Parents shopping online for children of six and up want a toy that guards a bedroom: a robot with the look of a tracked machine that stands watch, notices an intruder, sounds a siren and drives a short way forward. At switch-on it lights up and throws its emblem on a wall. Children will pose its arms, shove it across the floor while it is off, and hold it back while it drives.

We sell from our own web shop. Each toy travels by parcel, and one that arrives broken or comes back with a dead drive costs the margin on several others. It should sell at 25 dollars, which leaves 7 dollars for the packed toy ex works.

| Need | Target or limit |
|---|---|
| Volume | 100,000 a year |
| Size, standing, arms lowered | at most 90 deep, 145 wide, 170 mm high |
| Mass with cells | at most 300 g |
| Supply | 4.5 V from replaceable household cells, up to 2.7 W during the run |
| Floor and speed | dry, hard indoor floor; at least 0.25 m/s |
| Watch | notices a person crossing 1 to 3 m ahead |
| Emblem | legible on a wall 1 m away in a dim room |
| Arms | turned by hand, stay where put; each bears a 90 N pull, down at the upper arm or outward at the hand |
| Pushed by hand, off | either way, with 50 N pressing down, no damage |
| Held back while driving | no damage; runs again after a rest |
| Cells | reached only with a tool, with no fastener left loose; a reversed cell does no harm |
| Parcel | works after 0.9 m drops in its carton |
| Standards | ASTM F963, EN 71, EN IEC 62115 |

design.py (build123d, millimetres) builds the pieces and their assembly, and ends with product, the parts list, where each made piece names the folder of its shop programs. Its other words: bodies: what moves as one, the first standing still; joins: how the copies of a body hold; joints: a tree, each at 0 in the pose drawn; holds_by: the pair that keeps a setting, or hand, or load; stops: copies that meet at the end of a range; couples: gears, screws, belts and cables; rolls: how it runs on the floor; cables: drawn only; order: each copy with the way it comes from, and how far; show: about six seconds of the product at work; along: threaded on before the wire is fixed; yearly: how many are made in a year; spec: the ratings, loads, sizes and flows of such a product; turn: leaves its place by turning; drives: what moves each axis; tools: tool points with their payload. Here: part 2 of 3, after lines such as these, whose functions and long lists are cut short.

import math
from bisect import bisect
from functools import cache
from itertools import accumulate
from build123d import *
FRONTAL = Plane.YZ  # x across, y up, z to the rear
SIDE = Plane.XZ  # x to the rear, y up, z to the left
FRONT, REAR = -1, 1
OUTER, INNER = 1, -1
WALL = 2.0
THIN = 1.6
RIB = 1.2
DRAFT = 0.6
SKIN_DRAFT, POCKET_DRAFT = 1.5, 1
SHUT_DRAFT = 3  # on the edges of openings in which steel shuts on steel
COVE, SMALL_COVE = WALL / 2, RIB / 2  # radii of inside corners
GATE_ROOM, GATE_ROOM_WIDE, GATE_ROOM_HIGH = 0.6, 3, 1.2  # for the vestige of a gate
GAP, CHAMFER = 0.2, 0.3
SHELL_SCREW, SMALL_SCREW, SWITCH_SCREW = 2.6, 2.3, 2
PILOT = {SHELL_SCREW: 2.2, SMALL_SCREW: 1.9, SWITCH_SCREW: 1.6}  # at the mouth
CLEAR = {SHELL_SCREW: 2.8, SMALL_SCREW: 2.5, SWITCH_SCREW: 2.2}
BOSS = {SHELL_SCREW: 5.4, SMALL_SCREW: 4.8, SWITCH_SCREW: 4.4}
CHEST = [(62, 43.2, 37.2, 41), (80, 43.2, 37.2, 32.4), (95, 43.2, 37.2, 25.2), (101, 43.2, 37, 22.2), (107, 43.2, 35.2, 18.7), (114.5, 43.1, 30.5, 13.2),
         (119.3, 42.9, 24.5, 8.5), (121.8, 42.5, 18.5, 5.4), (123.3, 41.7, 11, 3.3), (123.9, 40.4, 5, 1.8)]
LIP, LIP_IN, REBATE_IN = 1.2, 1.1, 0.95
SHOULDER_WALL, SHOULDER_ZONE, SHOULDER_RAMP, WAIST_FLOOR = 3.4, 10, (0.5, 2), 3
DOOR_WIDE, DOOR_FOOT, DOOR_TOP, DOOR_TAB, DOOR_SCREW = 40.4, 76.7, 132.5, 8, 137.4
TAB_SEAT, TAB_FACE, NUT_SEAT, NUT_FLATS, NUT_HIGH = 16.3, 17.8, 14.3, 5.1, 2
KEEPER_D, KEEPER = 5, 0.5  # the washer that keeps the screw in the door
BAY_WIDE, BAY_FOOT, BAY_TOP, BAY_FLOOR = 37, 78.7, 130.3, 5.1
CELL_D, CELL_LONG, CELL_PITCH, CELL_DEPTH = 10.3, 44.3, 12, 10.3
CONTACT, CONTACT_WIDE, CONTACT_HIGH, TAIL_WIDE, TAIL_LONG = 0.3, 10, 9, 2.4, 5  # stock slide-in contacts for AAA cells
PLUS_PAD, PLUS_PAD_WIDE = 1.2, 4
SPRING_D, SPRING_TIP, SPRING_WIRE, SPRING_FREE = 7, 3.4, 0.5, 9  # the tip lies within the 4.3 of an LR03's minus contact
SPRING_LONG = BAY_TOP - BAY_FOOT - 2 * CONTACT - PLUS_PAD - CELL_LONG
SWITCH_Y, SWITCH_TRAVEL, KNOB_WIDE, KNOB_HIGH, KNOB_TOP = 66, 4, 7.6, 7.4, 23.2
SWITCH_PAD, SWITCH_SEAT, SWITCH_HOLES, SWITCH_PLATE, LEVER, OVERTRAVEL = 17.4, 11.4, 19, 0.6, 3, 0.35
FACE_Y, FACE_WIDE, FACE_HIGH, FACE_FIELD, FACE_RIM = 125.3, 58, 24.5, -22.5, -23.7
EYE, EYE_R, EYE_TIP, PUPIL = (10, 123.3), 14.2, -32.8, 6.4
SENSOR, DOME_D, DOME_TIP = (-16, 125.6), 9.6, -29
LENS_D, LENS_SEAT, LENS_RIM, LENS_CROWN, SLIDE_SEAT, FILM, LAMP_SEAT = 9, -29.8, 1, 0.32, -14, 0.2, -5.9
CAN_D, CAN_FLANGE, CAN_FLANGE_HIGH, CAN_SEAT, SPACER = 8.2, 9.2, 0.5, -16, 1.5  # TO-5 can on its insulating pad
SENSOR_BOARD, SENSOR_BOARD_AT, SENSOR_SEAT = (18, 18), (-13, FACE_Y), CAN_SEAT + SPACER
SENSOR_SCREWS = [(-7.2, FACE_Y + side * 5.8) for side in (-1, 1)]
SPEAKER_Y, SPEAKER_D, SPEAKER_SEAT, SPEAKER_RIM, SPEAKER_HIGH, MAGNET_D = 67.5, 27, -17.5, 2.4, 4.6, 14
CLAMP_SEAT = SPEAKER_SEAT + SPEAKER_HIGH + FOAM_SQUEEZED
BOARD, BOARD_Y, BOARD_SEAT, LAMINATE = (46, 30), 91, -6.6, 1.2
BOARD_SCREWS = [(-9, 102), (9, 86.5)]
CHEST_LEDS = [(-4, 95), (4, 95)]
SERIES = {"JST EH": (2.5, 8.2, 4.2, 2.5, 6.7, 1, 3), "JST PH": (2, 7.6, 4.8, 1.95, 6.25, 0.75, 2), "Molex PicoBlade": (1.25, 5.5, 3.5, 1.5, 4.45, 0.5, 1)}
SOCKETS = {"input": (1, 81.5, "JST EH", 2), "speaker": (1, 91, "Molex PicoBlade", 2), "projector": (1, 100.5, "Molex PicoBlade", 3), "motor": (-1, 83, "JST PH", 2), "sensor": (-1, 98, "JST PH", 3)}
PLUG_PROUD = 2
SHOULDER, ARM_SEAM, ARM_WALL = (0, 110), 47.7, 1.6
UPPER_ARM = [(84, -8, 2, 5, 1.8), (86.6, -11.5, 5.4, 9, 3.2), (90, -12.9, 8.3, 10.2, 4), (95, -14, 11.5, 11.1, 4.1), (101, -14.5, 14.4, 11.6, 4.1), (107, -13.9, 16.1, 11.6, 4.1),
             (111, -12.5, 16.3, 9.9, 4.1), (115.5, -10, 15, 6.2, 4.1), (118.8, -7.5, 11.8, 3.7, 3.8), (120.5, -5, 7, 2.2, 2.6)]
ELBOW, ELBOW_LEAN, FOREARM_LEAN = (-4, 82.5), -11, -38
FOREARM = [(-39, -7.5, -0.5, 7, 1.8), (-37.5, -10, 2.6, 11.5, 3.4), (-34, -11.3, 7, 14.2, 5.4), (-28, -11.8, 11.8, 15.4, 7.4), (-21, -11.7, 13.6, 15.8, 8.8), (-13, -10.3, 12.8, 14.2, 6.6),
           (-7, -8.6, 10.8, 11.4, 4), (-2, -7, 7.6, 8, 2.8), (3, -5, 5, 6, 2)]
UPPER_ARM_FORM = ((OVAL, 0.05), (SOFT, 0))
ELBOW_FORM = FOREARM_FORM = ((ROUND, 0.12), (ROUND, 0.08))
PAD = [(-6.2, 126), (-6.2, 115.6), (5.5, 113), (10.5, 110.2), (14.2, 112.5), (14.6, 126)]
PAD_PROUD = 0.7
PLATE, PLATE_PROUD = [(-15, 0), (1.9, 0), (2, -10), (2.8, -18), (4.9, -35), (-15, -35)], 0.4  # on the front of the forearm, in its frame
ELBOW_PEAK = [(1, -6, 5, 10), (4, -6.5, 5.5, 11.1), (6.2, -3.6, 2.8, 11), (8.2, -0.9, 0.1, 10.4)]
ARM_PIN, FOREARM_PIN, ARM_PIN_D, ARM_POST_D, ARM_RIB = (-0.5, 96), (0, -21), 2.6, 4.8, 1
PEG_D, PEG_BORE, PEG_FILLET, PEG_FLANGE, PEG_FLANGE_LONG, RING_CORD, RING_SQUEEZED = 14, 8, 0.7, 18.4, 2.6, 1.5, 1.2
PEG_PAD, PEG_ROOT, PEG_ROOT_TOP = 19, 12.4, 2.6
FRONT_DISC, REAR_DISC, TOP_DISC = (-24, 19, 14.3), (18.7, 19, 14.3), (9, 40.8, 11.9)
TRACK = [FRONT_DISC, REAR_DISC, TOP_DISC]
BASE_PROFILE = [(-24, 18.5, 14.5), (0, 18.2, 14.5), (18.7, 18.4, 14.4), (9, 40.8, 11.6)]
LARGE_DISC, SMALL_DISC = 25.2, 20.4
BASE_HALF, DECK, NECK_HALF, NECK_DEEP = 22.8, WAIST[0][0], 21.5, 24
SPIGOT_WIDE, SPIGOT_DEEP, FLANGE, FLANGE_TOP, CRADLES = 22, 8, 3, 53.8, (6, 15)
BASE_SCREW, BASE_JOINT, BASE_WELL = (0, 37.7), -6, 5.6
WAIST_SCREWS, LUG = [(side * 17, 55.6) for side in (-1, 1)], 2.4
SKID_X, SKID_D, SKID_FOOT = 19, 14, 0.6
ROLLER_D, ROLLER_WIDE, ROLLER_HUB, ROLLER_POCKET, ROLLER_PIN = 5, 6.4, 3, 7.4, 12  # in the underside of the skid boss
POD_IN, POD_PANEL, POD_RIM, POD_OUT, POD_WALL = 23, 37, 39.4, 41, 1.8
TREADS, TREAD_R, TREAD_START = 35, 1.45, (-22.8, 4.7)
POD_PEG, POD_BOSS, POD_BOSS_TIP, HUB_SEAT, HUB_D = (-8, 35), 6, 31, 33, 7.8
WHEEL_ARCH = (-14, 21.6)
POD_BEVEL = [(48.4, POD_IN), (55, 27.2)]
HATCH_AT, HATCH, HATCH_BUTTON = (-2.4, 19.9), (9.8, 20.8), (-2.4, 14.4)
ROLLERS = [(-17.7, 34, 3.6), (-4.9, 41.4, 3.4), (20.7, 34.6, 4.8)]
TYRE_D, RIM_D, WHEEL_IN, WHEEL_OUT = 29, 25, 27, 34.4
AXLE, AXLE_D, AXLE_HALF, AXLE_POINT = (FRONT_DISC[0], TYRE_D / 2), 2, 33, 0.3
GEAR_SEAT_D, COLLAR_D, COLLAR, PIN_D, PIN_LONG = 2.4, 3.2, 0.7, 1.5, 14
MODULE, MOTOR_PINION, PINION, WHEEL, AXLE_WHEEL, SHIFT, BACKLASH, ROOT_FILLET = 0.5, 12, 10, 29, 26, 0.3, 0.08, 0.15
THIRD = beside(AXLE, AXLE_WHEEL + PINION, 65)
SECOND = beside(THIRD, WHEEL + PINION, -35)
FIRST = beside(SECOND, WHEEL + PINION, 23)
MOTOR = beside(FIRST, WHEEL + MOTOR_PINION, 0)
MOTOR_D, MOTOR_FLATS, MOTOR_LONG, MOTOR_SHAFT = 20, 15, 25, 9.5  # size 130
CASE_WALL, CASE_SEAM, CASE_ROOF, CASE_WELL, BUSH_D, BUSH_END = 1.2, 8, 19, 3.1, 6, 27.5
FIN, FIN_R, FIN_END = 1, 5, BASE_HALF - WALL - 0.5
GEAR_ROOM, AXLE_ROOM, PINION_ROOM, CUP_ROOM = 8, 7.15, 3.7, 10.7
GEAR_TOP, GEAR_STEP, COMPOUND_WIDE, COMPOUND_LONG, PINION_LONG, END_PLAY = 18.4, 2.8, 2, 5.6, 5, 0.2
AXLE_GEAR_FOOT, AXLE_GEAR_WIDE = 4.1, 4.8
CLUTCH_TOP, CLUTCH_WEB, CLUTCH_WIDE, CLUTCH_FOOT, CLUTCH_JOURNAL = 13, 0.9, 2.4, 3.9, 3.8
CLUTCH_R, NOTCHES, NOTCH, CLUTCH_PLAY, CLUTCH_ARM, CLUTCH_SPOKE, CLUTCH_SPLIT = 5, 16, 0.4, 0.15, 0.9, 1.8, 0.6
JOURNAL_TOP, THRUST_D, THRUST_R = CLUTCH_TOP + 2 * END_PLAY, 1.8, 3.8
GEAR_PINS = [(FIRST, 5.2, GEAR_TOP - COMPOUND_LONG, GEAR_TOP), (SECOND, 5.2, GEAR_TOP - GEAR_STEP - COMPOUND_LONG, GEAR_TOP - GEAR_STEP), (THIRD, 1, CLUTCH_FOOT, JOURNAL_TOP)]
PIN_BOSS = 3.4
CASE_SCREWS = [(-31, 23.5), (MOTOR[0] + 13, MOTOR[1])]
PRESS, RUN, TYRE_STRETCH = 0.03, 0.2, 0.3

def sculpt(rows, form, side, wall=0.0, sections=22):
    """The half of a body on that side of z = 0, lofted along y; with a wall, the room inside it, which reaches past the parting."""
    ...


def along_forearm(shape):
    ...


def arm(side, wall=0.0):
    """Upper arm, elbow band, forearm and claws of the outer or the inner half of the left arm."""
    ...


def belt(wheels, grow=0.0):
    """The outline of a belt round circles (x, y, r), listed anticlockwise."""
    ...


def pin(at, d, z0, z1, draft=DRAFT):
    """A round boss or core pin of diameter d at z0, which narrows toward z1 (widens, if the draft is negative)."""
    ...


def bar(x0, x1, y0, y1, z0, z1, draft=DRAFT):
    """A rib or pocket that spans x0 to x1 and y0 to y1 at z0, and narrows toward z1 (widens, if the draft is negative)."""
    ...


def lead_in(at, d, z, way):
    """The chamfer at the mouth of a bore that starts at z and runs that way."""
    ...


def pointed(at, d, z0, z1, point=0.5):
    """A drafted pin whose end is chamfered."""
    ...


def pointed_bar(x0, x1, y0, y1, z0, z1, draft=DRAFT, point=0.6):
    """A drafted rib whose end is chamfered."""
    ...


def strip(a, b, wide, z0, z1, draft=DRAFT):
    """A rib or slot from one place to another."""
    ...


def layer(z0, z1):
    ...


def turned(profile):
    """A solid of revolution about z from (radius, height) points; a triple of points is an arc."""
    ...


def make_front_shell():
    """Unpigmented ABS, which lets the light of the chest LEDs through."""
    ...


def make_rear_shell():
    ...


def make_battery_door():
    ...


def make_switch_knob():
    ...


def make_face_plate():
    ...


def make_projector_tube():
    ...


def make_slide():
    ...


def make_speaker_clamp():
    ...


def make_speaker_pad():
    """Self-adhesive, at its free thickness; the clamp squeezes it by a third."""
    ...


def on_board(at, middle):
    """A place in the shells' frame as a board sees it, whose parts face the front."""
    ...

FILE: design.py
def socket_pins(name):
    edge, y, series, poles = SOCKETS[name]
    pitch, _, _, _, legs, *_ = SERIES[series]
    return [(edge * (BOARD[0] / 2 - legs), y + (k - (poles - 1) / 2) * pitch) for k in range(poles)]


SENSOR_LEGS = [(-2.54, 0), (0, -2.54), (2.54, 0)]  # TO-5
SENSOR_PADS = [(-20.4 + 3.6 * k, FACE_Y - 6.8) for k in range(3)]
LED_LEGS = [(-1.27, 0), (1.27, 0)]


def make_main_board():
    middle = (0, BOARD_Y)
    with BuildPart() as board:
        with BuildSketch():
            RectangleRounded(*BOARD, 1)
            with Locations([on_board(at, middle) for at in BOARD_SCREWS]):
                Circle(2.7 / 2, mode=Mode.SUBTRACT)
            with Locations([on_board((x + dx, y), middle) for x, y in CHEST_LEDS for dx, _ in LED_LEGS]):
                Circle(0.45, mode=Mode.SUBTRACT)
            for name, (_, _, series, _) in SOCKETS.items():
                *_, hole, _ = SERIES[series]
                with Locations([on_board(at, middle) for at in socket_pins(name)]):
                    Circle(hole / 2, mode=Mode.SUBTRACT)
        extrude(amount=LAMINATE)
    return board.part


def make_sensor_board():
    with BuildPart() as board:
        with BuildSketch():
            RectangleRounded(*SENSOR_BOARD, 2)
            with Locations([on_board(at, SENSOR_BOARD_AT) for at in SENSOR_SCREWS]):
                Circle(2.7 / 2, mode=Mode.SUBTRACT)
            with Locations(on_board(SENSOR, SENSOR_BOARD_AT)):
                with Locations(SENSOR_LEGS):
                    Circle(0.35, mode=Mode.SUBTRACT)
            with Locations([on_board(at, SENSOR_BOARD_AT) for at in SENSOR_PADS]):
                Circle(0.3, mode=Mode.SUBTRACT)
        extrude(amount=LAMINATE)
    return board.part


# ---------------------------------------------------------------- arms

ARM_PINS = [ARM_PIN, tuple((Location((*ELBOW, 0), FOREARM_LEAN) * Pos(*FOREARM_PIN)).position)[:2]]


def spine(side):
    """The rib that carries a sideways pull from the forearm through the elbow to the peg, cemented to that of the other half."""
    path = [SHOULDER, ARM_PINS[0], ELBOW, ARM_PINS[1]]
    return [strip(a, b, ARM_RIB, 0, side * 18, -DRAFT) for a, b in zip(path, path[1:])]


@cache
def make_left_arm_outer():
    with BuildPart() as room:
        add(arm(OUTER, ARM_WALL))
        add([pin(at, ARM_POST_D, 0, 20, -DRAFT) for at in ARM_PINS], mode=Mode.SUBTRACT)
        with BuildPart(mode=Mode.SUBTRACT):  # socket for the root of the peg
            add(spine(OUTER))
            add(pin(SHOULDER, PEG_ROOT + 2.6, 0.5, 20, -DRAFT))
            add([pin(SHOULDER, PEG_ROOT + GAP, 0, 21), lead_in(SHOULDER, PEG_ROOT + GAP, 0.5, 1)], mode=Mode.SUBTRACT)
    with BuildPart() as pad:
        with BuildSketch():
            Polygon(*PAD, align=None)
            fillet(vertices(), 2)
        extrude(amount=15, taper=1)
        add(sculpt([(y + PAD_PROUD, x0 - 0.4, x1 + 0.4, out + PAD_PROUD * 0.8, out) for y, x0, x1, out, _ in UPPER_ARM[3:]], UPPER_ARM_FORM, OUTER), mode=Mode.INTERSECT)
    with BuildPart() as plate:
        with BuildSketch():
            Polygon(*PLATE, align=None)
        extrude(amount=20, dir=(0, 0, 1))
        add(sculpt([(y, x0 - PLATE_PROUD, x1 + PLATE_PROUD, out + PLATE_PROUD, out) for y, x0, x1, out, _ in FOREARM[2:]], FOREARM_FORM, OUTER), mode=Mode.INTERSECT)
    with BuildPart() as half:
        add(arm(OUTER))
        add(pad.part)
        add(along_forearm(plate.part))
        add(sculpt([(*row, row[3]) for row in ELBOW_PEAK], ELBOW_FORM, OUTER, sections=10).moved(Location((*ELBOW, 0), ELBOW_LEAN)))
        add(room.part, mode=Mode.SUBTRACT)
        add([pin(at, ARM_PIN_D + GAP, 0, deep) for at, deep in zip(ARM_PINS, (9, 13.5))], mode=Mode.SUBTRACT)
        add([lead_in(at, ARM_PIN_D + GAP, 0, 1) for at in ARM_PINS], mode=Mode.SUBTRACT)
    return half.part


SHOULDER_FACE = CHEST[2][1] - ARM_SEAM
PEG_NECK = SHOULDER_FACE - SHOULDER_WALL - RING_SQUEEZED


def make_peg():
    """The flanged peg of a shoulder."""
    neck, pad, flange, end, r = PEG_D / 2, PEG_PAD / 2, PEG_FLANGE / 2, PEG_NECK - PEG_FLANGE_LONG, PEG_FILLET
    mid = r * (1 - math.sqrt(0.5))
    return turned([(0, -3), (pad, -3), (pad, SHOULDER_FACE + CHAMFER), (pad - CHAMFER, SHOULDER_FACE),
                   ((neck + r, SHOULDER_FACE), (neck + mid, SHOULDER_FACE - mid), (neck, SHOULDER_FACE - r)), ((neck, PEG_NECK + r), (neck + mid, PEG_NECK + mid), (neck + r, PEG_NECK)),
                   (flange, PEG_NECK), (flange, end + 1.2), (flange - 1.2, end), (0, end)])


@cache
def make_left_arm_inner():
    with BuildPart() as room:
        add(arm(INNER, ARM_WALL))
        add([pin(at, ARM_PIN_D + 1, 0, -12, -DRAFT) for at in ARM_PINS], mode=Mode.SUBTRACT)
        add(spine(INNER), mode=Mode.SUBTRACT)
    with BuildPart() as half:
        add(arm(INNER))
        with Locations(SHOULDER):
            add(make_peg())
        add(room.part - layer(0, 5), mode=Mode.SUBTRACT)
        add([pointed(at, ARM_PIN_D, 0, 3) for at in ARM_PINS])
        add(pointed(SHOULDER, PEG_ROOT, -3, PEG_ROOT_TOP))  # root of the peg, cemented into the outer half
        add(pin(SHOULDER, PEG_BORE + GAP, PEG_ROOT_TOP, PEG_NECK - 0.6), mode=Mode.SUBTRACT)
    return half.part


def mirrored(shape):
    with BuildPart() as other:
        add(shape)
        mirror(about=Plane.XY, mode=Mode.REPLACE)
    return other.part


def make_right_arm_outer():
    return mirrored(make_left_arm_outer())


def make_right_arm_inner():
    return mirrored(make_left_arm_inner())


# ---------------------------------------------------------------- base and pods

def across(outline, x0, x1):
    """A side-view outline drawn across the shells' frame from x0 to x1."""
    return Solid.extrude(outline.moved(Plane.ZY.offset(-x0).location), (x1 - x0, 0, 0))


def base_body(side, wall=0.0):
    with BuildPart() as half:
        add(across(belt(BASE_PROFILE, -wall), -30, 30))
        if side == FRONT:
            with BuildSketch(Plane.XZ.offset(-28)):
                Ellipse(NECK_HALF - wall, NECK_DEEP - wall)
            extrude(amount=-30)
        add(bar(wall - BASE_HALF, BASE_HALF - wall, 0, DECK - wall, -side * wall, side * 45), mode=Mode.INTERSECT)
    return half.part


def base_room(side):
    """Rounded where its flanks and the deck meet the other walls."""
    with BuildPart() as room:
        add(base_body(side, WALL))
        flanks = room.edges().filter_by(lambda edge: abs((edge @ 0.5).X) > BASE_HALF - WALL - 0.5 and side * (edge @ 0.5).Z > 0.1 - WALL)
        deck_end = max(room.edges().filter_by_position(Axis.Y, DECK - WALL - 1, DECK), key=lambda edge: side * (edge @ 0.5).Z)
        fillet([*flanks, deck_end], COVE)
    return room.part


def spigot(side):
    """The flanged spigot that the floor of the waist traps."""
    half, floor = SPIGOT_WIDE / 2, DECK + WAIST_FLOOR + 0.05
    with BuildPart() as part:
        add(pointed_bar(-half - FLANGE, half + FLANGE, floor, FLANGE_TOP, 0, side * (SPIGOT_DEEP + FLANGE), SKIN_DRAFT))
        add(pointed_bar(-half, half, DECK - 1.5, floor + 1.5, 0, side * SPIGOT_DEEP, SHUT_DRAFT))
    return part.part


def wire_way(side, grow=0.0):
    half = SPIGOT_WIDE / 2 - THIN + grow
    return bar(-half, half, DECK - 5, FLANGE_TOP + 1, -side * 3, side * (SPIGOT_DEEP - THIN + grow), SHUT_DRAFT)


def pod_boss(at, way, d, x0, x1, draft=DRAFT):
    """A boss or its hole, standing out sideways from the base at a place in the side view."""
    return pin((0, 0), d, x0, x1, draft).moved(Plane((0, at[1], at[0]), z_dir=(way, 0, 0)).location)


def bush_slots(grow=0.0):
    """The slots in the sides of the base that take the bushes of the axle."""
    r, long = BUSH_D / 2 + 0.1, 30
    return across(belt([(*AXLE, r), (AXLE[0] + long, AXLE[1], r + long * math.sin(math.radians(SHUT_DRAFT)))], grow), -30, 30)


def roller_holes(d, x0, x1):
    return [pod_boss((SKID_X, ROLLER_D / 2), way, d, x0, x1, 0) for way in (-1, 1)]


@cache
def make_base_front():
    with BuildPart() as half:
        add(base_body(FRONT))
        add([pod_boss(POD_PEG, way, POD_BOSS, BASE_HALF - 1, POD_BOSS_TIP) for way in (-1, 1)])
        fillet(half.edges(Select.NEW), SMALL_COVE)
        add(base_body(REAR, LIP_IN) & layer(0, LIP))
        add(spigot(FRONT))
        add(base_room(FRONT) - pin(BASE_SCREW, BOSS[SHELL_SCREW], BASE_JOINT, -30, -DRAFT), mode=Mode.SUBTRACT)
        add(pin(BASE_SCREW, PILOT[SHELL_SCREW], BASE_JOINT, WALL - NECK_DEEP), mode=Mode.SUBTRACT)
        add([pod_boss(POD_PEG, way, 3, POD_BOSS_TIP, BASE_HALF) for way in (-1, 1)], mode=Mode.SUBTRACT)
        with BuildSketch(Plane.XY.offset(-LUG)):  # lugs that are screwed to the front shell, so that the body can't rock on the base
            for x, y in WAIST_SCREWS:
                foot, top, inner, outer = FLANGE_TOP - 1.6, y + BOSS[SMALL_SCREW] / 2 + 0.3, SPIGOT_WIDE / 2 - THIN, abs(x) + BOSS[SMALL_SCREW] / 2 + 0.4
                with Locations((math.copysign((inner + outer) / 2, x), (foot + top) / 2)):
                    RectangleRounded(outer - inner, top - foot, 1.2)
            with Locations(WAIST_SCREWS):
                Circle(CLEAR[SMALL_SCREW] / 2, mode=Mode.SUBTRACT)
        extrude(amount=LUG)
        add([wire_way(FRONT), bush_slots()], mode=Mode.SUBTRACT)
    return half.part


@cache
def make_base_rear():
    pocket = ROLLER_POCKET / 2
    with BuildPart() as cradles:  # ribs that hold the gearcase by its motor cup
        add([bar(x - 0.55, x + 0.55, 0, MOTOR[1] + 14, MOTOR[0] + 1, 40, -DRAFT) for x in CRADLES])
        add(motor_cup(0.15).moved(Plane.ZY.location), mode=Mode.SUBTRACT)
    with BuildPart() as room:
        add(base_room(REAR))
        add(cradles.part, mode=Mode.SUBTRACT)
        fillet(room.edges(Select.NEW).filter_by(lambda edge: min(abs((edge @ 0.5).X - x) for x in CRADLES) < 1 and edge.length > RIB * 2), SMALL_COVE)
        add(bar(-pocket - RIB, pocket + RIB, 0, ROLLER_D + 0.6 + RIB, SKID_X - pocket - RIB, 40, -DRAFT), mode=Mode.SUBTRACT)  # roof over the roller
    skid = Plane((0, 0, SKID_X), x_dir=(1, 0, 0), z_dir=(0, 1, 0)).location
    with BuildPart() as half:
        add(base_body(REAR))
        add([pod_boss(disc, way, POD_BOSS, BASE_HALF - 1, POD_BOSS_TIP) for disc in (REAR_DISC, TOP_DISC) for way in (-1, 1)])
        fillet(half.edges(Select.NEW), SMALL_COVE)
        add(spigot(REAR))
        add(turned([(0, SKID_FOOT), ((SKID_D / 2 - 1.6, SKID_FOOT), (SKID_D / 2 - 0.55, SKID_FOOT + 0.4), (SKID_D / 2 - 0.1, SKID_FOOT + 1.4)), (SKID_D / 2, 8), (0, 8)]).moved(skid))
        add(base_body(REAR, REBATE_IN) & layer(-0.5, LIP), mode=Mode.SUBTRACT)
        add(room.part, mode=Mode.SUBTRACT)
        add(pin(BASE_SCREW, BASE_WELL + 2 * RIB, BASE_JOINT, 30, -DRAFT) & (base_body(REAR, WALL / 2) + layer(BASE_JOINT, 0)))
        add(pin(BASE_SCREW, BASE_WELL, BASE_JOINT + WALL, 32, -DRAFT), mode=Mode.SUBTRACT)
        fillet(half.edges().filter_by(lambda edge: edge.is_closed and math.dist(tuple(edge @ 0.5)[:2], BASE_SCREW) < BASE_WELL).sort_by(Axis.Z)[-1], 0.6)
        add(pin(BASE_SCREW, CLEAR[SHELL_SCREW], BASE_JOINT, BASE_JOINT + WALL, 0), mode=Mode.SUBTRACT)
        add([pod_boss(disc, way, PILOT[SHELL_SCREW], POD_BOSS_TIP, BASE_HALF - 0.5) for disc in (REAR_DISC, TOP_DISC) for way in (-1, 1)], mode=Mode.SUBTRACT)
        add(bar(-pocket - 0.06, pocket + 0.06, -pocket, pocket, 0, ROLLER_D + 0.6).moved(skid), mode=Mode.SUBTRACT)  # pocket for the roller
        add(roller_holes(PIN_D - PRESS, 0, SKID_D), mode=Mode.SUBTRACT)
        add(wire_way(REAR), mode=Mode.SUBTRACT)
    return half.part


def make_roller():
    """Crowned, so that it runs on its middle. Its hubs keep the end faces, and the gate on one of them, off the walls of the pocket."""
    r, half, bore, hub, face = ROLLER_D / 2, ROLLER_WIDE / 2, (PIN_D + RUN) / 2, ROLLER_HUB / 2, ROLLER_WIDE / 2 - GATE_ROOM
    end = [(r, 1), (r - 0.1, face - 0.1), (r - 0.2, face), (hub + 0.1, face), (hub, half), (bore + CHAMFER, half), (bore, half - CHAMFER)]
    return turned([*((x, -z) for x, z in end[::-1]), *end])


def pod_reliefs(grow=0.0):
    """The arch for the floor wheel, and the bevel that clears the waist."""
    top = POD_PANEL - POD_WALL + grow
    (y0, z0), (y1, z1) = POD_BEVEL
    bevel = Face(Wire.make_polygon([(-20, y0 - 2 * grow, z0 - 1), (-20, y0 - 2 * grow, z0), (-20, y1 - 2 * grow, z1), (-20, y1 + 3, z1), (-20, y1 + 3, z0 - 1)]))
    tyre_room = [pin(AXLE, TYRE_D + 1.6 + 2 * grow, top, POD_IN - 1, -draft) & bar(-60, 0, AXLE[1], AXLE[1] + way * TYRE_D, 0, POD_OUT, 0) for way, draft in ((1, DRAFT), (-1, SHUT_DRAFT))]
    return [bar(-45, WHEEL_ARCH[0] + grow, -5, WHEEL_ARCH[1] + grow, top, POD_IN - 1, -SHUT_DRAFT), *tyre_room, Solid.extrude(bevel, (50, 0, 0))]

def treads():
    track = belt(TRACK).outer_wire()
    start = track.param_at_point((*TREAD_START, 0))
    return [tuple(track @ ((start + k / TREADS) % 1))[:2] for k in range(TREADS)]


@cache
def make_left_pod():
    tip = TREAD_R - 0.2
    tread = turned([(0, POD_IN), (TREAD_R, POD_IN), ((tip, POD_OUT - tip), (tip * 0.72, POD_OUT - tip * 0.31), (0.2, POD_OUT)), (0, POD_OUT)])
    screws = [disc[:2] for disc in (REAR_DISC, TOP_DISC)]
    with BuildPart() as pod:
        extrude(belt(TRACK).moved(Pos(0, 0, POD_IN)), POD_RIM - POD_IN, dir=(0, 0, 1), taper=DRAFT)
        extrude(belt(TRACK, -1.5).moved(Pos(0, 0, POD_PANEL)), 4, dir=(0, 0, 1), taper=-1, mode=Mode.SUBTRACT)
        with Locations(treads()):
            add(tread)
        with BuildSketch(Plane.XY.offset(POD_PANEL)):  # relief plate between the discs
            Polygon((-14, 8.4), (9, 8.4), (9, 30), (-3, 42.8), (-19, 33.6), align=None)
            for (x, y, _), r in zip(TRACK, (15.7, 14.8, 12.6)):
                with Locations((x, y)):
                    Circle(r, mode=Mode.SUBTRACT)
        extrude(amount=0.9)
        with BuildSketch(Plane.XY.offset(POD_PANEL + 0.9)):
            with Locations(HATCH_AT):
                RectangleRounded(*HATCH, 1.6)
        extrude(amount=1.1, taper=20)
        with Locations((*HATCH_BUTTON, POD_PANEL + 2)):
            add(turned([(0, 1), (0, 0.1), (1.2, 0.1), (1.8, -0.5), (2.4, -0.5), (3.2, 1)]), mode=Mode.SUBTRACT)
        add([pin((x, y), d, POD_PANEL, POD_PANEL + 1.4, 12) for x, y, d in ROLLERS])
        with BuildPart(mode=Mode.SUBTRACT) as room:  # the room inside, with sockets for the bosses of the base
            extrude(belt(TRACK, -POD_WALL).moved(Pos(0, 0, POD_IN)), POD_PANEL - POD_WALL - POD_IN, dir=(0, 0, 1), taper=DRAFT)
            fillet(room.edges().group_by(Axis.Z)[-1], POD_WALL / 2)
            add(bar(HATCH_AT[0] - 3.4, HATCH_AT[0] + 3.4, HATCH_AT[1] - 8.8, HATCH_AT[1] + 8.8, POD_PANEL - POD_WALL, POD_PANEL, 10))
            add([pin(at, HUB_D + 2.4, POD_BOSS_TIP - 3, POD_PANEL, -DRAFT) for at in screws], mode=Mode.SUBTRACT)
            fillet(room.edges(Select.NEW), SMALL_COVE)
            add(pin(POD_PEG, POD_BOSS + 2.6, POD_BOSS_TIP - 4, POD_PANEL, -DRAFT), mode=Mode.SUBTRACT)
        add([pin(at, POD_BOSS + 0.05, POD_BOSS_TIP, POD_IN, -DRAFT) for at in screws], mode=Mode.SUBTRACT)
        add(pin(POD_PEG, POD_BOSS, POD_PANEL - 1, POD_IN, -DRAFT), mode=Mode.SUBTRACT)
        add([*(lead_in(at, POD_BOSS + 0.1, POD_BOSS_TIP - 3, 1) for at in screws), lead_in(POD_PEG, POD_BOSS + 0.15, POD_BOSS_TIP - 4, 1)], mode=Mode.SUBTRACT)
        add([pin(at, HUB_D, HUB_SEAT, POD_PANEL, -DRAFT) for at in screws], mode=Mode.SUBTRACT)
        add([pin(at, CLEAR[SHELL_SCREW], POD_BOSS_TIP, HUB_SEAT, 0) for at in screws], mode=Mode.SUBTRACT)
        add(pin(FRONT_DISC[:2], POD_BOSS, POD_PANEL - POD_WALL, POD_PANEL, 0), mode=Mode.SUBTRACT)
        for relief in pod_reliefs():
            add(relief, mode=Mode.SUBTRACT)
    return pod.part


def make_right_pod():
    return mirrored(make_left_pod())


DISC_FLOOR = HUB_SEAT - POD_PANEL + 1.4
LARGE_RINGS = [(7.7, 1.3), (7.3, 2.5), (5.7, 2.9), (5.2, 1.5), (4, 1.5)]
SMALL_RINGS = [(5.1, 1.3), (4.8, 2.2), (3.95, 2.2)]
SCREW_HUB = [(2.58, DISC_FLOOR), (CLEAR[SHELL_SCREW] / 2, DISC_FLOOR), (CLEAR[SHELL_SCREW] / 2, HUB_SEAT - POD_PANEL), (HUB_D / 2 - 0.11, HUB_SEAT - POD_PANEL), (HUB_D / 2 - 0.06, 0)]
PEG_HUB = [(2.6, 1.3), (0, 1.3), (0, 0.1 - POD_WALL), (POD_BOSS / 2 - 0.12, 0.1 - POD_WALL), (POD_BOSS / 2 - 0.1, 0)]


def gate_recess(d, grow=0.0, long=2):
    """The notch in the back edge of a disc that sinks its gate, so that it clears the pod's rim however it is turned."""
    half = GATE_ROOM_WIDE / 2 + grow
    return bar(-half, half, -d / 2 - long, GATE_ROOM + grow - d / 2, 0, GATE_ROOM_HIGH, SHUT_DRAFT)


def disc(d, rings, hub):
    r, top = d / 2, POD_OUT - POD_PANEL - 0.1
    with BuildPart() as part:
        add(turned([(r, 0), (r - 0.08, top - 0.5), (r - 0.5, top), (r - 2.6, top), (r - 2.9, top - 0.3), (r - 3.1, 1.3), *rings, (3.85, 3.2), (3.55, 3.5), (2.95, 3.5), (2.7, 3.2), *hub]))
        add(gate_recess(d), mode=Mode.SUBTRACT)
    return part.part


def make_front_disc():
    return disc(LARGE_DISC, LARGE_RINGS, PEG_HUB)


def make_rear_disc():
    return disc(LARGE_DISC, LARGE_RINGS, SCREW_HUB)


def make_top_disc():
    return disc(SMALL_DISC, SMALL_RINGS, SCREW_HUB)


# ---------------------------------------------------------------- drive

def can_outline(grow):
    """The section of a size 130 motor, flats upright."""
    with BuildSketch() as outline:
        Circle(MOTOR_D / 2 + grow)
        Rectangle(MOTOR_FLATS + 2 * grow, 2 * MOTOR_D, mode=Mode.INTERSECT)
    return outline.sketch


MOTOR_BACK = CASE_SEAM - MOTOR_LONG
CASE_FLOOR = CASE_SEAM - CASE_WALL


def motor_cup(grow=0.0):
    with BuildPart() as cup:
        with BuildSketch(Plane.XY.offset(MOTOR_BACK - CASE_WALL)):
            with Locations(MOTOR):
                add(can_outline(0.15 + CASE_WALL + grow))
        extrude(amount=MOTOR_LONG, taper=-POCKET_DRAFT)
    return cup.part


def case_outline(grow):
    rear, front = CASE_SCREWS[1], CASE_SCREWS[0]
    return belt([(*AXLE, AXLE_ROOM), (*MOTOR, CUP_ROOM), (*rear, 1.9), (*MOTOR, CUP_ROOM), (*THIRD, GEAR_ROOM), (*front, 1.9)], grow)


def case_well(grow, z0, z1):
    """The well in the gearcase for the last pinion and the axle gear."""
    return extrude(belt([(*AXLE, AXLE_ROOM), (*THIRD, PINION_ROOM)], grow).moved(Pos(0, 0, z0)), z0 - z1, dir=(0, 0, -1), taper=DRAFT)


def can_pocket(grow, z0, z1, draft):
    with BuildPart() as pocket:
        with BuildSketch(Plane.XY.offset(z0)) as outline:
            with Locations(MOTOR):
                add(can_outline(grow))
            fillet(outline.vertices(), COVE)
        extrude(amount=z1 - z0, taper=-draft)
    return pocket.part


def make_gearcase():
    with BuildPart() as crush_ribs:  # four, with ramps that the motor runs up
        with Locations(MOTOR):
            add([bar(-x, x, -y, y, MOTOR_BACK, CASE_SEAM - 3) for x, y in ((MOTOR_D, 0.42), (0.42, MOTOR_D))])
        add([can_pocket(-0.02, MOTOR_BACK, CASE_SEAM - 8, 0), can_pocket(-0.02, CASE_SEAM - 8, CASE_SEAM, 10)], mode=Mode.SUBTRACT)
    with BuildPart() as case:
        extrude(case_outline(2 * CASE_WALL).moved(Pos(0, 0, CASE_FLOOR)), CASE_WALL, dir=(0, 0, 1))
        add([motor_cup(), case_well(CASE_WALL - 0.1, CASE_FLOOR, CASE_WELL - CASE_WALL)])
        underside = case.faces().filter_by(Plane.XY).sort_by(Axis.Z)[-2]
        fillet([edge for root in underside.inner_wires() for edge in root.edges()], SMALL_COVE)
        extrude(case_outline(CASE_WALL).moved(Pos(0, 0, -BUSH_END)), 2 * BUSH_END, dir=(0, 0, 1), mode=Mode.INTERSECT)
        add(pin(AXLE, BUSH_D, -BUSH_END, CASE_WELL, -DRAFT))
        fillet(case.edges(Select.NEW), COVE)
        with Locations(AXLE):  # fins on the axle's tube stop on the right wall of the base, as the lid does on the left
            add(bar(-FIN / 2, FIN / 2, -FIN_R, FIN_R, -FIN_END, CASE_WELL, -DRAFT))
        add(case_well(0, CASE_SEAM, CASE_WELL), mode=Mode.SUBTRACT)
        fillet(case.edges().filter_by_position(Axis.Z, CASE_WELL - 0.01, CASE_WELL + 0.01), SMALL_COVE)
        for at, foot, low, _ in GEAR_PINS:  # bosses for the gear pins
            floor = CASE_WELL if at == THIRD else CASE_SEAM
            add([pin(at, PIN_BOSS, floor, low - END_PLAY), pin(at, PIN_BOSS, floor, foot - 1)])
            add([pin(at, PIN_D - PRESS, foot, low, 0), lead_in(at, PIN_D - PRESS, low - END_PLAY, -1)], mode=Mode.SUBTRACT)
        add(can_pocket(0.15, MOTOR_BACK, CASE_SEAM, POCKET_DRAFT) - crush_ribs.part, mode=Mode.SUBTRACT)
        add(can_pocket(0.5, CASE_SEAM - 0.5, CASE_SEAM, 38), mode=Mode.SUBTRACT)
        with BuildSketch(Plane.XY.offset(MOTOR_BACK)):  # window for the rear bearing and the tabs
            with Locations(MOTOR):
                Circle(5.2)
                with Locations((0, 4.6)):
                    RectangleRounded(9.6, 6.4, 1)
        extrude(amount=-CASE_WALL, mode=Mode.SUBTRACT)
        add([pin(AXLE, 3, 3 - BUSH_END, CASE_WELL, -DRAFT), lead_in(AXLE, 3.4, CASE_WELL, -1)], mode=Mode.SUBTRACT)
        add([pin(AXLE, AXLE_D + RUN, -BUSH_END, 3 - BUSH_END, 0), lead_in(AXLE, AXLE_D + RUN, 3 - BUSH_END, -1)], mode=Mode.SUBTRACT)
        add([pin(at, CLEAR[SMALL_SCREW], CASE_FLOOR, CASE_SEAM, 0) for at in CASE_SCREWS], mode=Mode.SUBTRACT)
    return case.part


def make_gearcase_lid():
    top = CASE_ROOF + CASE_WALL
    with BuildPart() as lid:
        extrude(case_outline(CASE_WALL).moved(Pos(0, 0, CASE_SEAM)), top - CASE_SEAM, dir=(0, 0, 1), taper=DRAFT)
        fillet(lid.edges().group_by(Axis.Z)[-1], SMALL_COVE + CASE_WALL)
        add(pin(AXLE, BUSH_D, BUSH_END, top, -DRAFT))
        with BuildPart(mode=Mode.SUBTRACT) as room:
            extrude(case_outline(0).moved(Pos(0, 0, CASE_SEAM)), CASE_ROOF - CASE_SEAM, dir=(0, 0, 1), taper=DRAFT)
            fillet(room.edges().group_by(Axis.Z)[-1], SMALL_COVE)
            add([pin(at, BOSS[SMALL_SCREW], CASE_SEAM, CASE_ROOF, -DRAFT) for at in CASE_SCREWS], mode=Mode.SUBTRACT)
            add([pin(at, PIN_BOSS, high + END_PLAY, CASE_ROOF, -DRAFT) for at, _, _, high in GEAR_PINS], mode=Mode.SUBTRACT)
            add([pin((MOTOR[0] + 3.5, MOTOR[1] + way * 6), 2.2, CASE_SEAM, CASE_ROOF, -DRAFT) for way in (-1, 1)], mode=Mode.SUBTRACT)  # posts on the motor's face
            aside = (Vector(SECOND) - Vector(THIRD)).normalized().rotate(Axis.Z, 90) * THRUST_R  # two posts keep the clutch wheel on its journal
            add([pin(tuple(Vector(THIRD) + way * aside)[:2], THRUST_D, CLUTCH_TOP + END_PLAY, CASE_ROOF, -DRAFT) for way in (-1, 1)], mode=Mode.SUBTRACT)
        add([pin(AXLE, AXLE_D + RUN, CASE_ROOF, BUSH_END, 0), lead_in(AXLE, AXLE_D + RUN, CASE_ROOF, 1)], mode=Mode.SUBTRACT)
        for at, foot, _, high in GEAR_PINS:
            add([pin(at, PIN_D + 0.1, high, foot + PIN_LONG + END_PLAY, 0), lead_in(at, PIN_D + 0.1, high + END_PLAY, 1)], mode=Mode.SUBTRACT)
        add([pin(at, PILOT[SMALL_SCREW], CASE_SEAM, CASE_ROOF) for at in CASE_SCREWS], mode=Mode.SUBTRACT)
    return lid.part


@cache
def teeth(count):
    """Involute teeth of 20 degrees with rounded roots; pinions are shifted out and topped, wheels shifted in, and the first tooth points along x."""
    (shift, addendum), pressure = (SHIFT, 0.9) if count <= MOTOR_PINION else (-SHIFT, 1), math.radians(20)
    pitch = MODULE * count / 2
    base, tip, root = pitch * math.cos(pressure), pitch + MODULE * (addendum + shift), pitch + MODULE * (shift - 1.25)
    involute = lambda a: math.tan(a) - a
    half = lambda r: (MODULE * (math.pi / 2 + 2 * shift * math.tan(pressure)) - BACKLASH / 2) / (2 * pitch) + involute(pressure) - involute(math.acos(min(base / r, 1)))
    at = lambda r, a: (r * math.cos(a), r * math.sin(a))
    radii = [base + (tip - base) * (k / 4) ** 1.5 for k in range(5)]
    edges = []
    for k in range(count):
        middle, step = k * math.tau / count, math.tau / count
        for way in (-1, 1):
            edges.append(Edge.make_spline([at(r, middle + way * half(r)) for r in radii]))
            edges.append(Edge.make_line(at(root, middle + way * half(root)), at(base, middle + way * half(base))))
        edges.append(Edge.make_three_point_arc(at(tip, middle - half(tip)), at(tip, middle), at(tip, middle + half(tip))))
        edges.append(Edge.make_three_point_arc(at(root, middle + half(root)), at(root, middle + step / 2), at(root, middle + step - half(root))))
    outline = Face(Wire(edges))
    return outline.fillet_2d(ROOT_FILLET, [corner for corner in outline.vertices() if math.hypot(corner.X, corner.Y) < root + 0.01])


def toothed(count, z0, z1):
    return Solid.extrude(teeth(count).moved(Pos(0, 0, z0)), (0, 0, z1 - z0))


def gear_bore(d, z0, z1):
    return [pin((0, 0), d, z0, z1, 0), lead_in((0, 0), d, z0, 1)]


PINION_FOOT = CASE_SEAM + MOTOR_SHAFT + 1 - PINION_LONG


def make_motor_pinion():
    """Its bore is blind, and stops on the end of the shaft."""
    with BuildPart() as gear:
        add(toothed(MOTOR_PINION, 0, PINION_LONG))
        add(gear_bore(AXLE_D - PRESS, 0, CASE_SEAM + MOTOR_SHAFT - PINION_FOOT), mode=Mode.SUBTRACT)
    return gear.part


def make_compound_gear():
    with BuildPart() as gear:
        add(toothed(WHEEL, COMPOUND_LONG - COMPOUND_WIDE, COMPOUND_LONG))
        add(toothed(PINION, 0, COMPOUND_LONG - COMPOUND_WIDE))
        add(gear_bore(PIN_D + RUN, 0, COMPOUND_LONG), mode=Mode.SUBTRACT)
    return gear.part


def notch_corners(r):
    """The zigzag of the clutch: crests at that radius, and a notch between each two."""
    return [tuple(Vector(r + NOTCH * (k % 2), 0).rotate(Axis.Z, 180 * k / NOTCHES))[:2] for k in range(2 * NOTCHES)]


CLUTCH_SEAT = CLUTCH_TOP - CLUTCH_WEB


def make_clutch_wheel():
    with BuildPart() as gear:
        add(toothed(WHEEL, CLUTCH_SEAT - CLUTCH_WIDE, CLUTCH_TOP))
        with BuildSketch(Plane.XY.offset(CLUTCH_SEAT)):
            Polygon(*notch_corners(CLUTCH_R), align=None)
        extrude(amount=-CLUTCH_WIDE, mode=Mode.SUBTRACT)
        add(gear_bore(CLUTCH_JOURNAL + 0.1, CLUTCH_SEAT, CLUTCH_TOP), mode=Mode.SUBTRACT)
    return gear.part


def make_clutch_pinion():
    """A hoop on two spokes, split in two places; each of its four ends carries a nose."""
    outer, foot = CLUTCH_R - CLUTCH_PLAY, CLUTCH_SEAT - CLUTCH_WIDE
    corners = notch_corners(outer)
    with BuildPart() as gear:
        add(toothed(PINION, CLUTCH_FOOT, foot))
        with BuildSketch(Plane.XY.offset(foot)):
            Circle(outer)
            for k in (-2, 0, NOTCHES - 2, NOTCHES):
                Polygon((0, 0), corners[k], corners[k + 1], corners[k + 2], align=None)
            Circle(outer - CLUTCH_ARM, mode=Mode.SUBTRACT)
            Rectangle(4 * outer, CLUTCH_SPLIT, mode=Mode.SUBTRACT)
            Rectangle(CLUTCH_SPOKE, 2 * outer - CLUTCH_ARM)
            Circle(outer - CLUTCH_ARM - 0.7)
        extrude(amount=CLUTCH_WIDE)
        add(pointed((0, 0), CLUTCH_JOURNAL, CLUTCH_SEAT, JOURNAL_TOP, GAP))
        add(gear_bore(PIN_D + RUN, CLUTCH_FOOT, JOURNAL_TOP), mode=Mode.SUBTRACT)
    return gear.part


def make_axle_gear():
    with BuildPart() as gear:
        add(toothed(AXLE_WHEEL, 0, AXLE_GEAR_WIDE))
        add(pin((0, 0), 9, AXLE_GEAR_WIDE, THIN) - pin((0, 0), 6.4, AXLE_GEAR_WIDE, THIN, -DRAFT), mode=Mode.SUBTRACT)  # cored between hub and rim
        add(gear_bore(GEAR_SEAT_D - PRESS, 0, AXLE_GEAR_WIDE), mode=Mode.SUBTRACT)
    return gear.part


WHEEL_HUB, AXLE_GEAR_TOP = BUSH_END + 0.25, AXLE_GEAR_FOOT + AXLE_GEAR_WIDE
KNURLS = [(0.5 - AXLE_HALF, -WHEEL_HUB - 0.5), (AXLE_GEAR_FOOT + 0.5, AXLE_GEAR_TOP), (WHEEL_HUB + 0.5, AXLE_HALF - 0.5)]  # under the wheels and the gear
# The gear's seat is thicker than the knurl that it passes on its way, and ends at a collar
AXLE_PROFILE = [(0, -AXLE_HALF), (AXLE_D / 2 - AXLE_POINT, -AXLE_HALF), (AXLE_D / 2, AXLE_POINT - AXLE_HALF), (AXLE_D / 2, AXLE_GEAR_FOOT - COLLAR), (COLLAR_D / 2, AXLE_GEAR_FOOT - COLLAR),
                (COLLAR_D / 2, AXLE_GEAR_FOOT), (GEAR_SEAT_D / 2, AXLE_GEAR_FOOT), (GEAR_SEAT_D / 2, AXLE_GEAR_TOP), (AXLE_D / 2, AXLE_GEAR_TOP + 0.4),
                (AXLE_D / 2, AXLE_HALF - AXLE_POINT), (AXLE_D / 2 - AXLE_POINT, AXLE_HALF), (0, AXLE_HALF)]


def make_axle():
    return turned(AXLE_PROFILE)


def make_wheel():
    """Its bore is blind, and stops on the end of the axle."""
    r, web = RIM_D / 2, AXLE_HALF
    bore = (AXLE_D - PRESS) / 2
    with BuildPart() as wheel:
        add(turned([(0, WHEEL_OUT), (r - 0.5, WHEEL_OUT), (r - 0.06, WHEEL_OUT - 0.6), (r, WHEEL_IN + 1), (r + 1, WHEEL_IN + 1), (r + 1, WHEEL_IN), (r - 1.2, WHEEL_IN), (r - 1.3, web),
                    (2.7, web), (2.6, WHEEL_HUB), (bore + 0.3, WHEEL_HUB), (bore, WHEEL_HUB + 0.3), (bore, web), (0, web)]))
        fillet(wheel.edges().filter_by(GeomType.CIRCLE).filter_by_position(Axis.Z, web - 0.01, web + 0.01).sort_by(SortBy.RADIUS)[1:], SMALL_COVE)
    return wheel.part


def make_tyre():
    """At its free size; the rim stretches it by 2.5%."""
    with BuildPart() as tyre:
        with BuildSketch(Plane.XY.offset(WHEEL_IN + 1)):
            Circle(TYRE_D / 2)
            Circle(RIM_D / 2 - TYRE_STRETCH, mode=Mode.SUBTRACT)
        extrude(amount=WHEEL_OUT - WHEEL_IN - 1)
        fillet(tyre.edges().filter_by(GeomType.CIRCLE).group_by(SortBy.RADIUS)[-1], 0.6)
    return tyre.part


# ---------------------------------------------------------------- bought parts

def cross_head(screw, top, wide):
    with BuildPart() as part:
        add(screw)
        with BuildSketch(Plane.XY.offset(top)):
            Rectangle(wide, 0.6)
            Rectangle(0.6, wide)
        extrude(amount=-1.1, mode=Mode.SUBTRACT)
    return part.part


def make_tapping_screw(d, long):
    head, high = 0.95 * d, 0.83 * d
    return cross_head(turned([(0, -long), (0.1 * d, -long), (d / 2, 0.8 * d - long), (d / 2, 0), (head, 0), (head, 0.58 * high), (0.64 * d, high), (0, high)]), high, 1.1 * d)


def make_door_screw():
    return cross_head(turned([(0, -6), (0.95, -6), (1.25, -5.7), (1.25, 0), (2.5, 0), (2.5, 0.94), (1.45, 2.1), (0, 2.1)]), 2.1, 2.6)


def make_door_nut():
    with BuildPart() as nut:
        with BuildSketch():
            RegularPolygon(2.5, 6, major_radius=False)
            Circle(1.25, mode=Mode.SUBTRACT)
        extrude(amount=NUT_HIGH)
    return nut.part


def make_door_washer():
    return turned([(1.25, 0), (KEEPER_D / 2, 0), (KEEPER_D / 2, KEEPER), (1.25, KEEPER)])


def make_cell():
    r = CELL_D / 2
    return turned([(0, 0), (r - 0.4, 0), (r, 0.5), (r, CELL_LONG - 1.7), (r - 0.4, CELL_LONG - 1.2), (1.85, CELL_LONG - 1.2), (1.85, CELL_LONG), (0, CELL_LONG)])


def make_contact(plus, minus):
    """A plate with a pad for a plus end, a coil for a minus end, or both; a single one has a solder tag. The first cell's axis is the origin.
    The coil stands at its fitted length, has a turned-in end and presses with about 5 N."""
    span = CELL_PITCH if plus and minus else 0
    foot, tip, top = SPRING_D / 2, SPRING_TIP / 2, CONTACT + SPRING_LONG
    with BuildPart() as plate:
        with BuildSketch():
            with Locations((-span / 2, 0)):
                RectangleRounded(CONTACT_WIDE + span, CONTACT_HIGH, 0.6)
            if not span:
                Rectangle(TAIL_WIDE, CONTACT_HIGH / 2 + TAIL_LONG, align=(Align.CENTER, Align.MAX))
        extrude(amount=CONTACT)
        if plus:
            for z, wide, high in ((CONTACT, PLUS_PAD_WIDE, CONTACT_HIGH - 1.2), (CONTACT + PLUS_PAD, 2.8, 2.8)):
                with BuildSketch(Plane.XY.offset(z)):
                    Rectangle(wide, high)
            loft(ruled=True)
        if minus:
            with Locations((-span, 0)):
                add(turned([(foot - SPRING_WIRE, CONTACT), (foot, CONTACT), (tip, top), (0, top), (0, top - SPRING_WIRE), (tip - SPRING_WIRE / 2, top - SPRING_WIRE)]))
    return plate.part


def make_dowel(long):
    r, point = PIN_D / 2, 0.15
    return turned([(0, 0), (r - point, 0), (r, point), (r, long - point), (r - point, long), (0, long)])


def make_friction_ring():
    """At its free size."""
    with BuildPart() as ring:
        Torus((PEG_D + RING_CORD) / 2, RING_CORD / 2)
    return ring.part


MOTOR_TABS = [(-3, 6.4), (3, 6.4)]


def make_motor():
    with BuildPart() as motor:
        extrude(can_outline(0), -MOTOR_LONG)
        add([pin((0, 0), 6, 0, 1.6, 0), pin((0, 0), 10, -MOTOR_LONG, -MOTOR_LONG - 2, 0)])
        add([bar(x - 0.8, x + 0.8, y - 0.15, y + 0.15, -MOTOR_LONG, -MOTOR_LONG - 2.8, 0) for x, y in MOTOR_TABS])
        add(pin((0, 0), AXLE_D + 0.05, -MOTOR_LONG, 2, 0), mode=Mode.SUBTRACT)
        add(pin((0, 0), 13, -MOTOR_LONG + 3, -2, 0), mode=Mode.SUBTRACT)
    return motor.part


def make_motor_rotor():
    return turned([(0, 0.1 - MOTOR_LONG), (1, 0.1 - MOTOR_LONG), (1, 3.1 - MOTOR_LONG), (6.2, 3.1 - MOTOR_LONG), (6.2, -2.1), (1, -2.1), (1, MOTOR_SHAFT - 0.2), (0.8, MOTOR_SHAFT), (0, MOTOR_SHAFT)])


SWITCH_BODY, SWITCH_TAG = 6, 3


def make_switch():
    with BuildPart() as switch:
        with BuildSketch():
            RectangleRounded(SWITCH_HOLES + 4, 7.5, 1.5)
            with GridLocations(SWITCH_HOLES, 0, 2, 1):
                Circle(CLEAR[SWITCH_SCREW] / 2, mode=Mode.SUBTRACT)
        extrude(amount=-SWITCH_PLATE)
        add(bar(-7.3, 7.3, -3.5, 3.5, -SWITCH_PLATE, -SWITCH_BODY, 0))
        add([bar(x - 0.25, x + 0.25, -0.9, 0.9, -SWITCH_BODY, -SWITCH_BODY - SWITCH_TAG, 0) for x in (-4, 0, 4)])
        for wide, z0, z1 in ((LEVER / 2 + 0.05, 0, -SWITCH_PLATE), (LEVER / 2 + 1.05, -SWITCH_PLATE, -3.6)):
            add(bar(-wide - SWITCH_TRAVEL / 2, wide + SWITCH_TRAVEL / 2, -wide, wide, z0, z1, 0), mode=Mode.SUBTRACT)
    return switch.part


def make_switch_lever():
    with BuildPart() as lever:
        add(bar(-LEVER / 2, LEVER / 2, -LEVER / 2, LEVER / 2, -1, 5, 0))
        add(bar(-LEVER / 2 - 1, LEVER / 2 + 1, -LEVER / 2 - 1, LEVER / 2 + 1, -SWITCH_PLATE - 0.03, -3.57, 0))
    return lever.part


def make_speaker():
    r = SPEAKER_D / 2
    return turned([(0, 0.5), (4, 1.2), (r - 2.5, 0.4), (r - 1.5, 0.8), (r - 1.4, 0), (r, 0), (r, SPEAKER_RIM), (MAGNET_D / 2, SPEAKER_RIM + 0.4), (MAGNET_D / 2, SPEAKER_HIGH), (0, SPEAKER_HIGH)])


def make_led(d, high, legs):
    r = d / 2
    with BuildPart() as led:
        add(turned([(0, 0), (r + 0.4, 0), (r + 0.4, 1), (r, 1), ((r, high - r), (r * 0.72, high - r * 0.31), (0.15, high)), (0, high)]))
        add([pin(at, 0.5, 0, -legs, 0) for at in LED_LEGS])
    return led.part


def make_lens():
    r = LENS_D / 2
    front, back = [((0.2, rim + way * LENS_CROWN), (1.5, rim + way * LENS_CROWN * 0.75), (3, rim)) for rim, way in ((0, -1), (LENS_RIM, 1))]
    return turned([(0, -LENS_CROWN), front, (r, 0), (r, LENS_RIM), back[::-1], (0, LENS_RIM + LENS_CROWN)])


def make_sensor_dome():
    """Its skirt slips over the can, and ends just short of the can's flange."""
    r, inner, middle, end = DOME_D / 2, FACE_FIELD + THIN, DOME_TIP + DOME_D / 2, CAN_SEAT - CAN_FLANGE_HIGH - 0.1
    return turned([(0, DOME_TIP), ((0.3, DOME_TIP), (r * 0.72, middle - r * 0.69), (r, middle)), (r, inner), (r + 0.7, inner), (r + 0.7, inner + 0.8), (r + 0.1, inner + 0.8), (r + 0.1, end),
                   (r - 0.5, end), ((r - 0.5, middle), (r * 0.64, middle - r * 0.62), (0.3, DOME_TIP + 0.5)), (0, DOME_TIP + 0.5)])


def make_sensor():
    """A TO-5 can, with its flange and index tab."""
    with BuildPart() as sensor:
        add(pin((0, 0), CAN_D, 0, 4.8, 0))
        with BuildSketch():
            Circle(CAN_FLANGE / 2)
            Rectangle(CAN_FLANGE / 2 + 1, 0.8, rotation=135, align=(Align.MIN, Align.CENTER))
        extrude(amount=CAN_FLANGE_HIGH)
        add(bar(-2, 2, -1.5, 1.5, 4.8, 4.6, 0), mode=Mode.SUBTRACT)
        add([pin(at, 0.45, 0, -SPACER - LAMINATE - 1, 0) for at in SENSOR_LEGS])
    return sensor.part


def make_sensor_spacer():
    with BuildPart() as spacer:
        with BuildSketch():
            Circle(CAN_D / 2 + 0.2)
            with Locations(SENSOR_LEGS):
                Circle(0.35, mode=Mode.SUBTRACT)
        extrude(amount=SPACER)
    return spacer.part


def make_plug(name, grow=0.02):
    """A keyed plug; it enters along -y."""
    *_, series, poles = SOCKETS[name]
    pitch, _, high, flank, legs, *_ = SERIES[series]
    half, nose = (poles - 1) * pitch / 2 + flank - 0.55 + grow, 1.45 - legs
    with BuildPart() as plug:
        add(bar(-half, half, nose, PLUG_PROUD, 0.6 - grow, high - 0.9 + grow, 0))
        add(bar(-0.6 - grow, 0.6 + grow, nose, PLUG_PROUD, high / 2, high, 0))
    return plug.part


def make_socket(name):
    *_, series, poles = SOCKETS[name]
    pitch, deep, high, flank, legs, hole, _ = SERIES[series]
    half = (poles - 1) * pitch / 2 + flank
    with BuildPart() as socket:
        add(bar(-half, half, -deep, 0, 0, high, 0))
        add(make_plug(name, 0), mode=Mode.SUBTRACT)
        add([pin(((k - (poles - 1) / 2) * pitch, -legs), hole - 0.25, 0, -LAMINATE - 1, 0) for k in range(poles)])
    return socket.part


# ---------------------------------------------------------------- places

def frontal(x, y, z, *turn):
    return FRONTAL.location * Pos(x, y, z) * (Rot(*turn) if turn else Location())


def sideways(at, z, way=1, turn=0):
    """A place in the side view, z out from the middle on the left (way 1) or the right (way -1), facing outward."""
    return SIDE.location * Pos(*at[:2], way * z) * Rot(0, 90 - 90 * way, turn)


def meshed(driver, teeth_there, turn, follower, teeth_here):
    """How far a gear is turned so that its gaps meet the teeth of the one beside it."""
    line = math.degrees(math.atan2(follower[1] - driver[1], follower[0] - driver[0]))
    return line + 180 + 180 / teeth_here - (turn - line) * teeth_there / teeth_here


def in_bay(k, way, off=0.0):
    """On the axis of cell k, that far from the lower end of the bay (way 1) or the upper one (way -1), facing into the bay."""
    return Plane((CELL_DEPTH, k * CELL_PITCH, (BAY_FOOT if way > 0 else BAY_TOP) + way * off), x_dir=(0, -1, 0), z_dir=(0, 0, way)).location


def socket_place(name):
    edge, y, *_ = SOCKETS[name]
    return frontal(edge * BOARD[0] / 2, y, BOARD_SEAT, 0, 180, edge * 90)


THIRD_TURN = meshed(AXLE, AXLE_WHEEL, 0, THIRD, PINION)
SECOND_TURN = meshed(THIRD, WHEEL, THIRD_TURN, SECOND, PINION)
FIRST_TURN = meshed(SECOND, WHEEL, SECOND_TURN, FIRST, PINION)
MOTOR_TURN = meshed(FIRST, WHEEL, FIRST_TURN, MOTOR, MOTOR_PINION)
SWITCH_OFF = -SWITCH_TRAVEL / 2
LAMP_FOOT = LAMP_SEAT + 1
CELLS = [(-1, 1), (0, -1), (1, 1)]  # each cell, and the end of the bay that has its spring
ROLLER = (SKID_X, ROLLER_D / 2)

if __name__ == "__main__":
    shell_screw, short_screw, long_screw = make_tapping_screw(SHELL_SCREW, 10), make_tapping_screw(SMALL_SCREW, 6), make_tapping_screw(SMALL_SCREW, 8)
    switch_screw = make_tapping_screw(SWITCH_SCREW, 6)
    front_disc, rear_disc, top_disc, wheel, tyre, ring = make_front_disc(), make_rear_disc(), make_top_disc(), make_wheel(), make_tyre(), make_friction_ring()
    bridge, cell = make_contact(plus=True, minus=True), make_cell()
    compound_gear, gear_pin, chest_led = make_compound_gear(), make_dowel(PIN_LONG), make_led(3, 5.2, 2.4)
    assembly = Compound(children=[
        frontal(0, 0, 0) * make_front_shell(),  # Front shell-1
        frontal(0, 0, 0) * make_rear_shell(),  # Rear shell-1
        frontal(0, 0, 0) * make_battery_door(),  # Battery door-1
        frontal(0, DOOR_SCREW, TAB_FACE) * make_door_screw(),  # Door screw-1
        frontal(0, DOOR_SCREW, NUT_SEAT - NUT_HIGH) * make_door_nut(),  # Door nut-1
        frontal(0, DOOR_SCREW, TAB_SEAT - KEEPER) * make_door_washer(),  # Door washer-1
        in_bay(0, 1) * bridge,  # Contact bridge-1
        in_bay(-1, -1) * bridge,  # Contact bridge-2
        in_bay(-1, 1) * make_contact(plus=False, minus=True),  # Contact terminal-1
        in_bay(1, -1) * Rot(0, 0, 180) * make_contact(plus=True, minus=False),  # Plus terminal-1
        *[in_bay(k, way, CONTACT + SPRING_LONG) * cell for k, way in CELLS],  # Cell
        frontal(SWITCH_OFF, SWITCH_Y, 0) * make_switch_knob(),  # Switch knob-1
        frontal(0, SWITCH_Y, SWITCH_SEAT) * make_switch(),  # Switch-1
        frontal(SWITCH_OFF, SWITCH_Y, SWITCH_SEAT) * make_switch_lever(),  # Switch lever-1
        frontal(0, 0, 0) * make_face_plate(),  # Face plate-1
        frontal(*EYE, LENS_SEAT) * make_lens(),  # Lens-1
        frontal(*EYE, 0) * make_projector_tube(),  # Projector tube-1
        frontal(*EYE, SLIDE_SEAT) * make_slide(),  # Slide-1
        frontal(*EYE, LAMP_FOOT, 0, 180, 0) * make_led(5, 8.6, 4),  # Projector LED-1
        frontal(*SENSOR, 0) * make_sensor_dome(),  # Sensor dome-1
        frontal(*SENSOR, CAN_SEAT, 0, 180, 0) * make_sensor(),  # Motion sensor-1
        frontal(*SENSOR, SENSOR_SEAT, 0, 180, 0) * make_sensor_spacer(),  # Sensor spacer-1
        frontal(*SENSOR_BOARD_AT, SENSOR_SEAT + LAMINATE, 0, 180, 0) * make_sensor_board(),  # Sensor board-1
        frontal(0, SPEAKER_Y, SPEAKER_SEAT) * make_speaker(),  # Speaker-1
        frontal(0, SPEAKER_Y, SPEAKER_SEAT + SPEAKER_HIGH) * make_speaker_pad(),  # Speaker pad-1
        frontal(0, SPEAKER_Y, CLAMP_SEAT) * make_speaker_clamp(),  # Speaker clamp-1
        frontal(0, BOARD_Y, BOARD_SEAT + LAMINATE, 0, 180, 0) * make_main_board(),  # Main board-1
        *[frontal(*at, BOARD_SEAT, 0, 180, 0) * chest_led for at in CHEST_LEDS],  # Chest LED
        socket_place("input") * make_socket("input"),  # Input socket-1
        socket_place("input") * make_plug("input"),  # Input plug-1
        socket_place("speaker") * make_socket("speaker"),  # Speaker socket-1
        socket_place("speaker") * make_plug("speaker"),  # Speaker plug-1
        socket_place("projector") * make_socket("projector"),  # Projector socket-1
        socket_place("projector") * make_plug("projector"),  # Projector plug-1
        socket_place("motor") * make_socket("motor"),  # Motor socket-1
        socket_place("motor") * make_plug("motor"),  # Motor plug-1
        socket_place("sensor") * make_socket("sensor"),  # Sensor socket-1
        socket_place("sensor") * make_plug("sensor"),  # Sensor plug-1
        sideways((0, 0), ARM_SEAM) * make_left_arm_outer(),  # Left arm outer-1
        sideways((0, 0), ARM_SEAM) * make_left_arm_inner(),  # Left arm inner-1
        sideways((0, 0), -ARM_SEAM) * make_right_arm_outer(),  # Right arm outer-1

        sideways((0, 0), -ARM_SEAM) * make_right_arm_inner(),  # Right arm inner-1
        *[sideways(SHOULDER, ARM_SEAM + PEG_NECK + RING_SQUEEZED / 2, way) * ring for way in (1, -1)],  # Friction ring
        frontal(0, 0, 0) * make_base_front(),  # Base front-1
        frontal(0, 0, 0) * make_base_rear(),  # Base rear-1
        sideways(ROLLER, 0) * make_roller(),  # Roller-1
        sideways(ROLLER, -ROLLER_PIN / 2) * make_dowel(ROLLER_PIN),  # Roller pin-1
        sideways((0, 0), 0) * make_left_pod(),  # Left pod-1
        sideways((0, 0), 0) * make_right_pod(),  # Right pod-1
        *[sideways(FRONT_DISC, POD_PANEL, way, 180) * front_disc for way in (1, -1)],  # Front disc
        *[sideways(REAR_DISC, POD_PANEL, way, 180) * rear_disc for way in (1, -1)],  # Rear disc
        *[sideways(TOP_DISC, POD_PANEL, way) * top_disc for way in (1, -1)],  # Top disc
        sideways((0, 0), 0) * make_gearcase(),  # Gearcase-1
        sideways((0, 0), 0) * make_gearcase_lid(),  # Gearcase lid-1
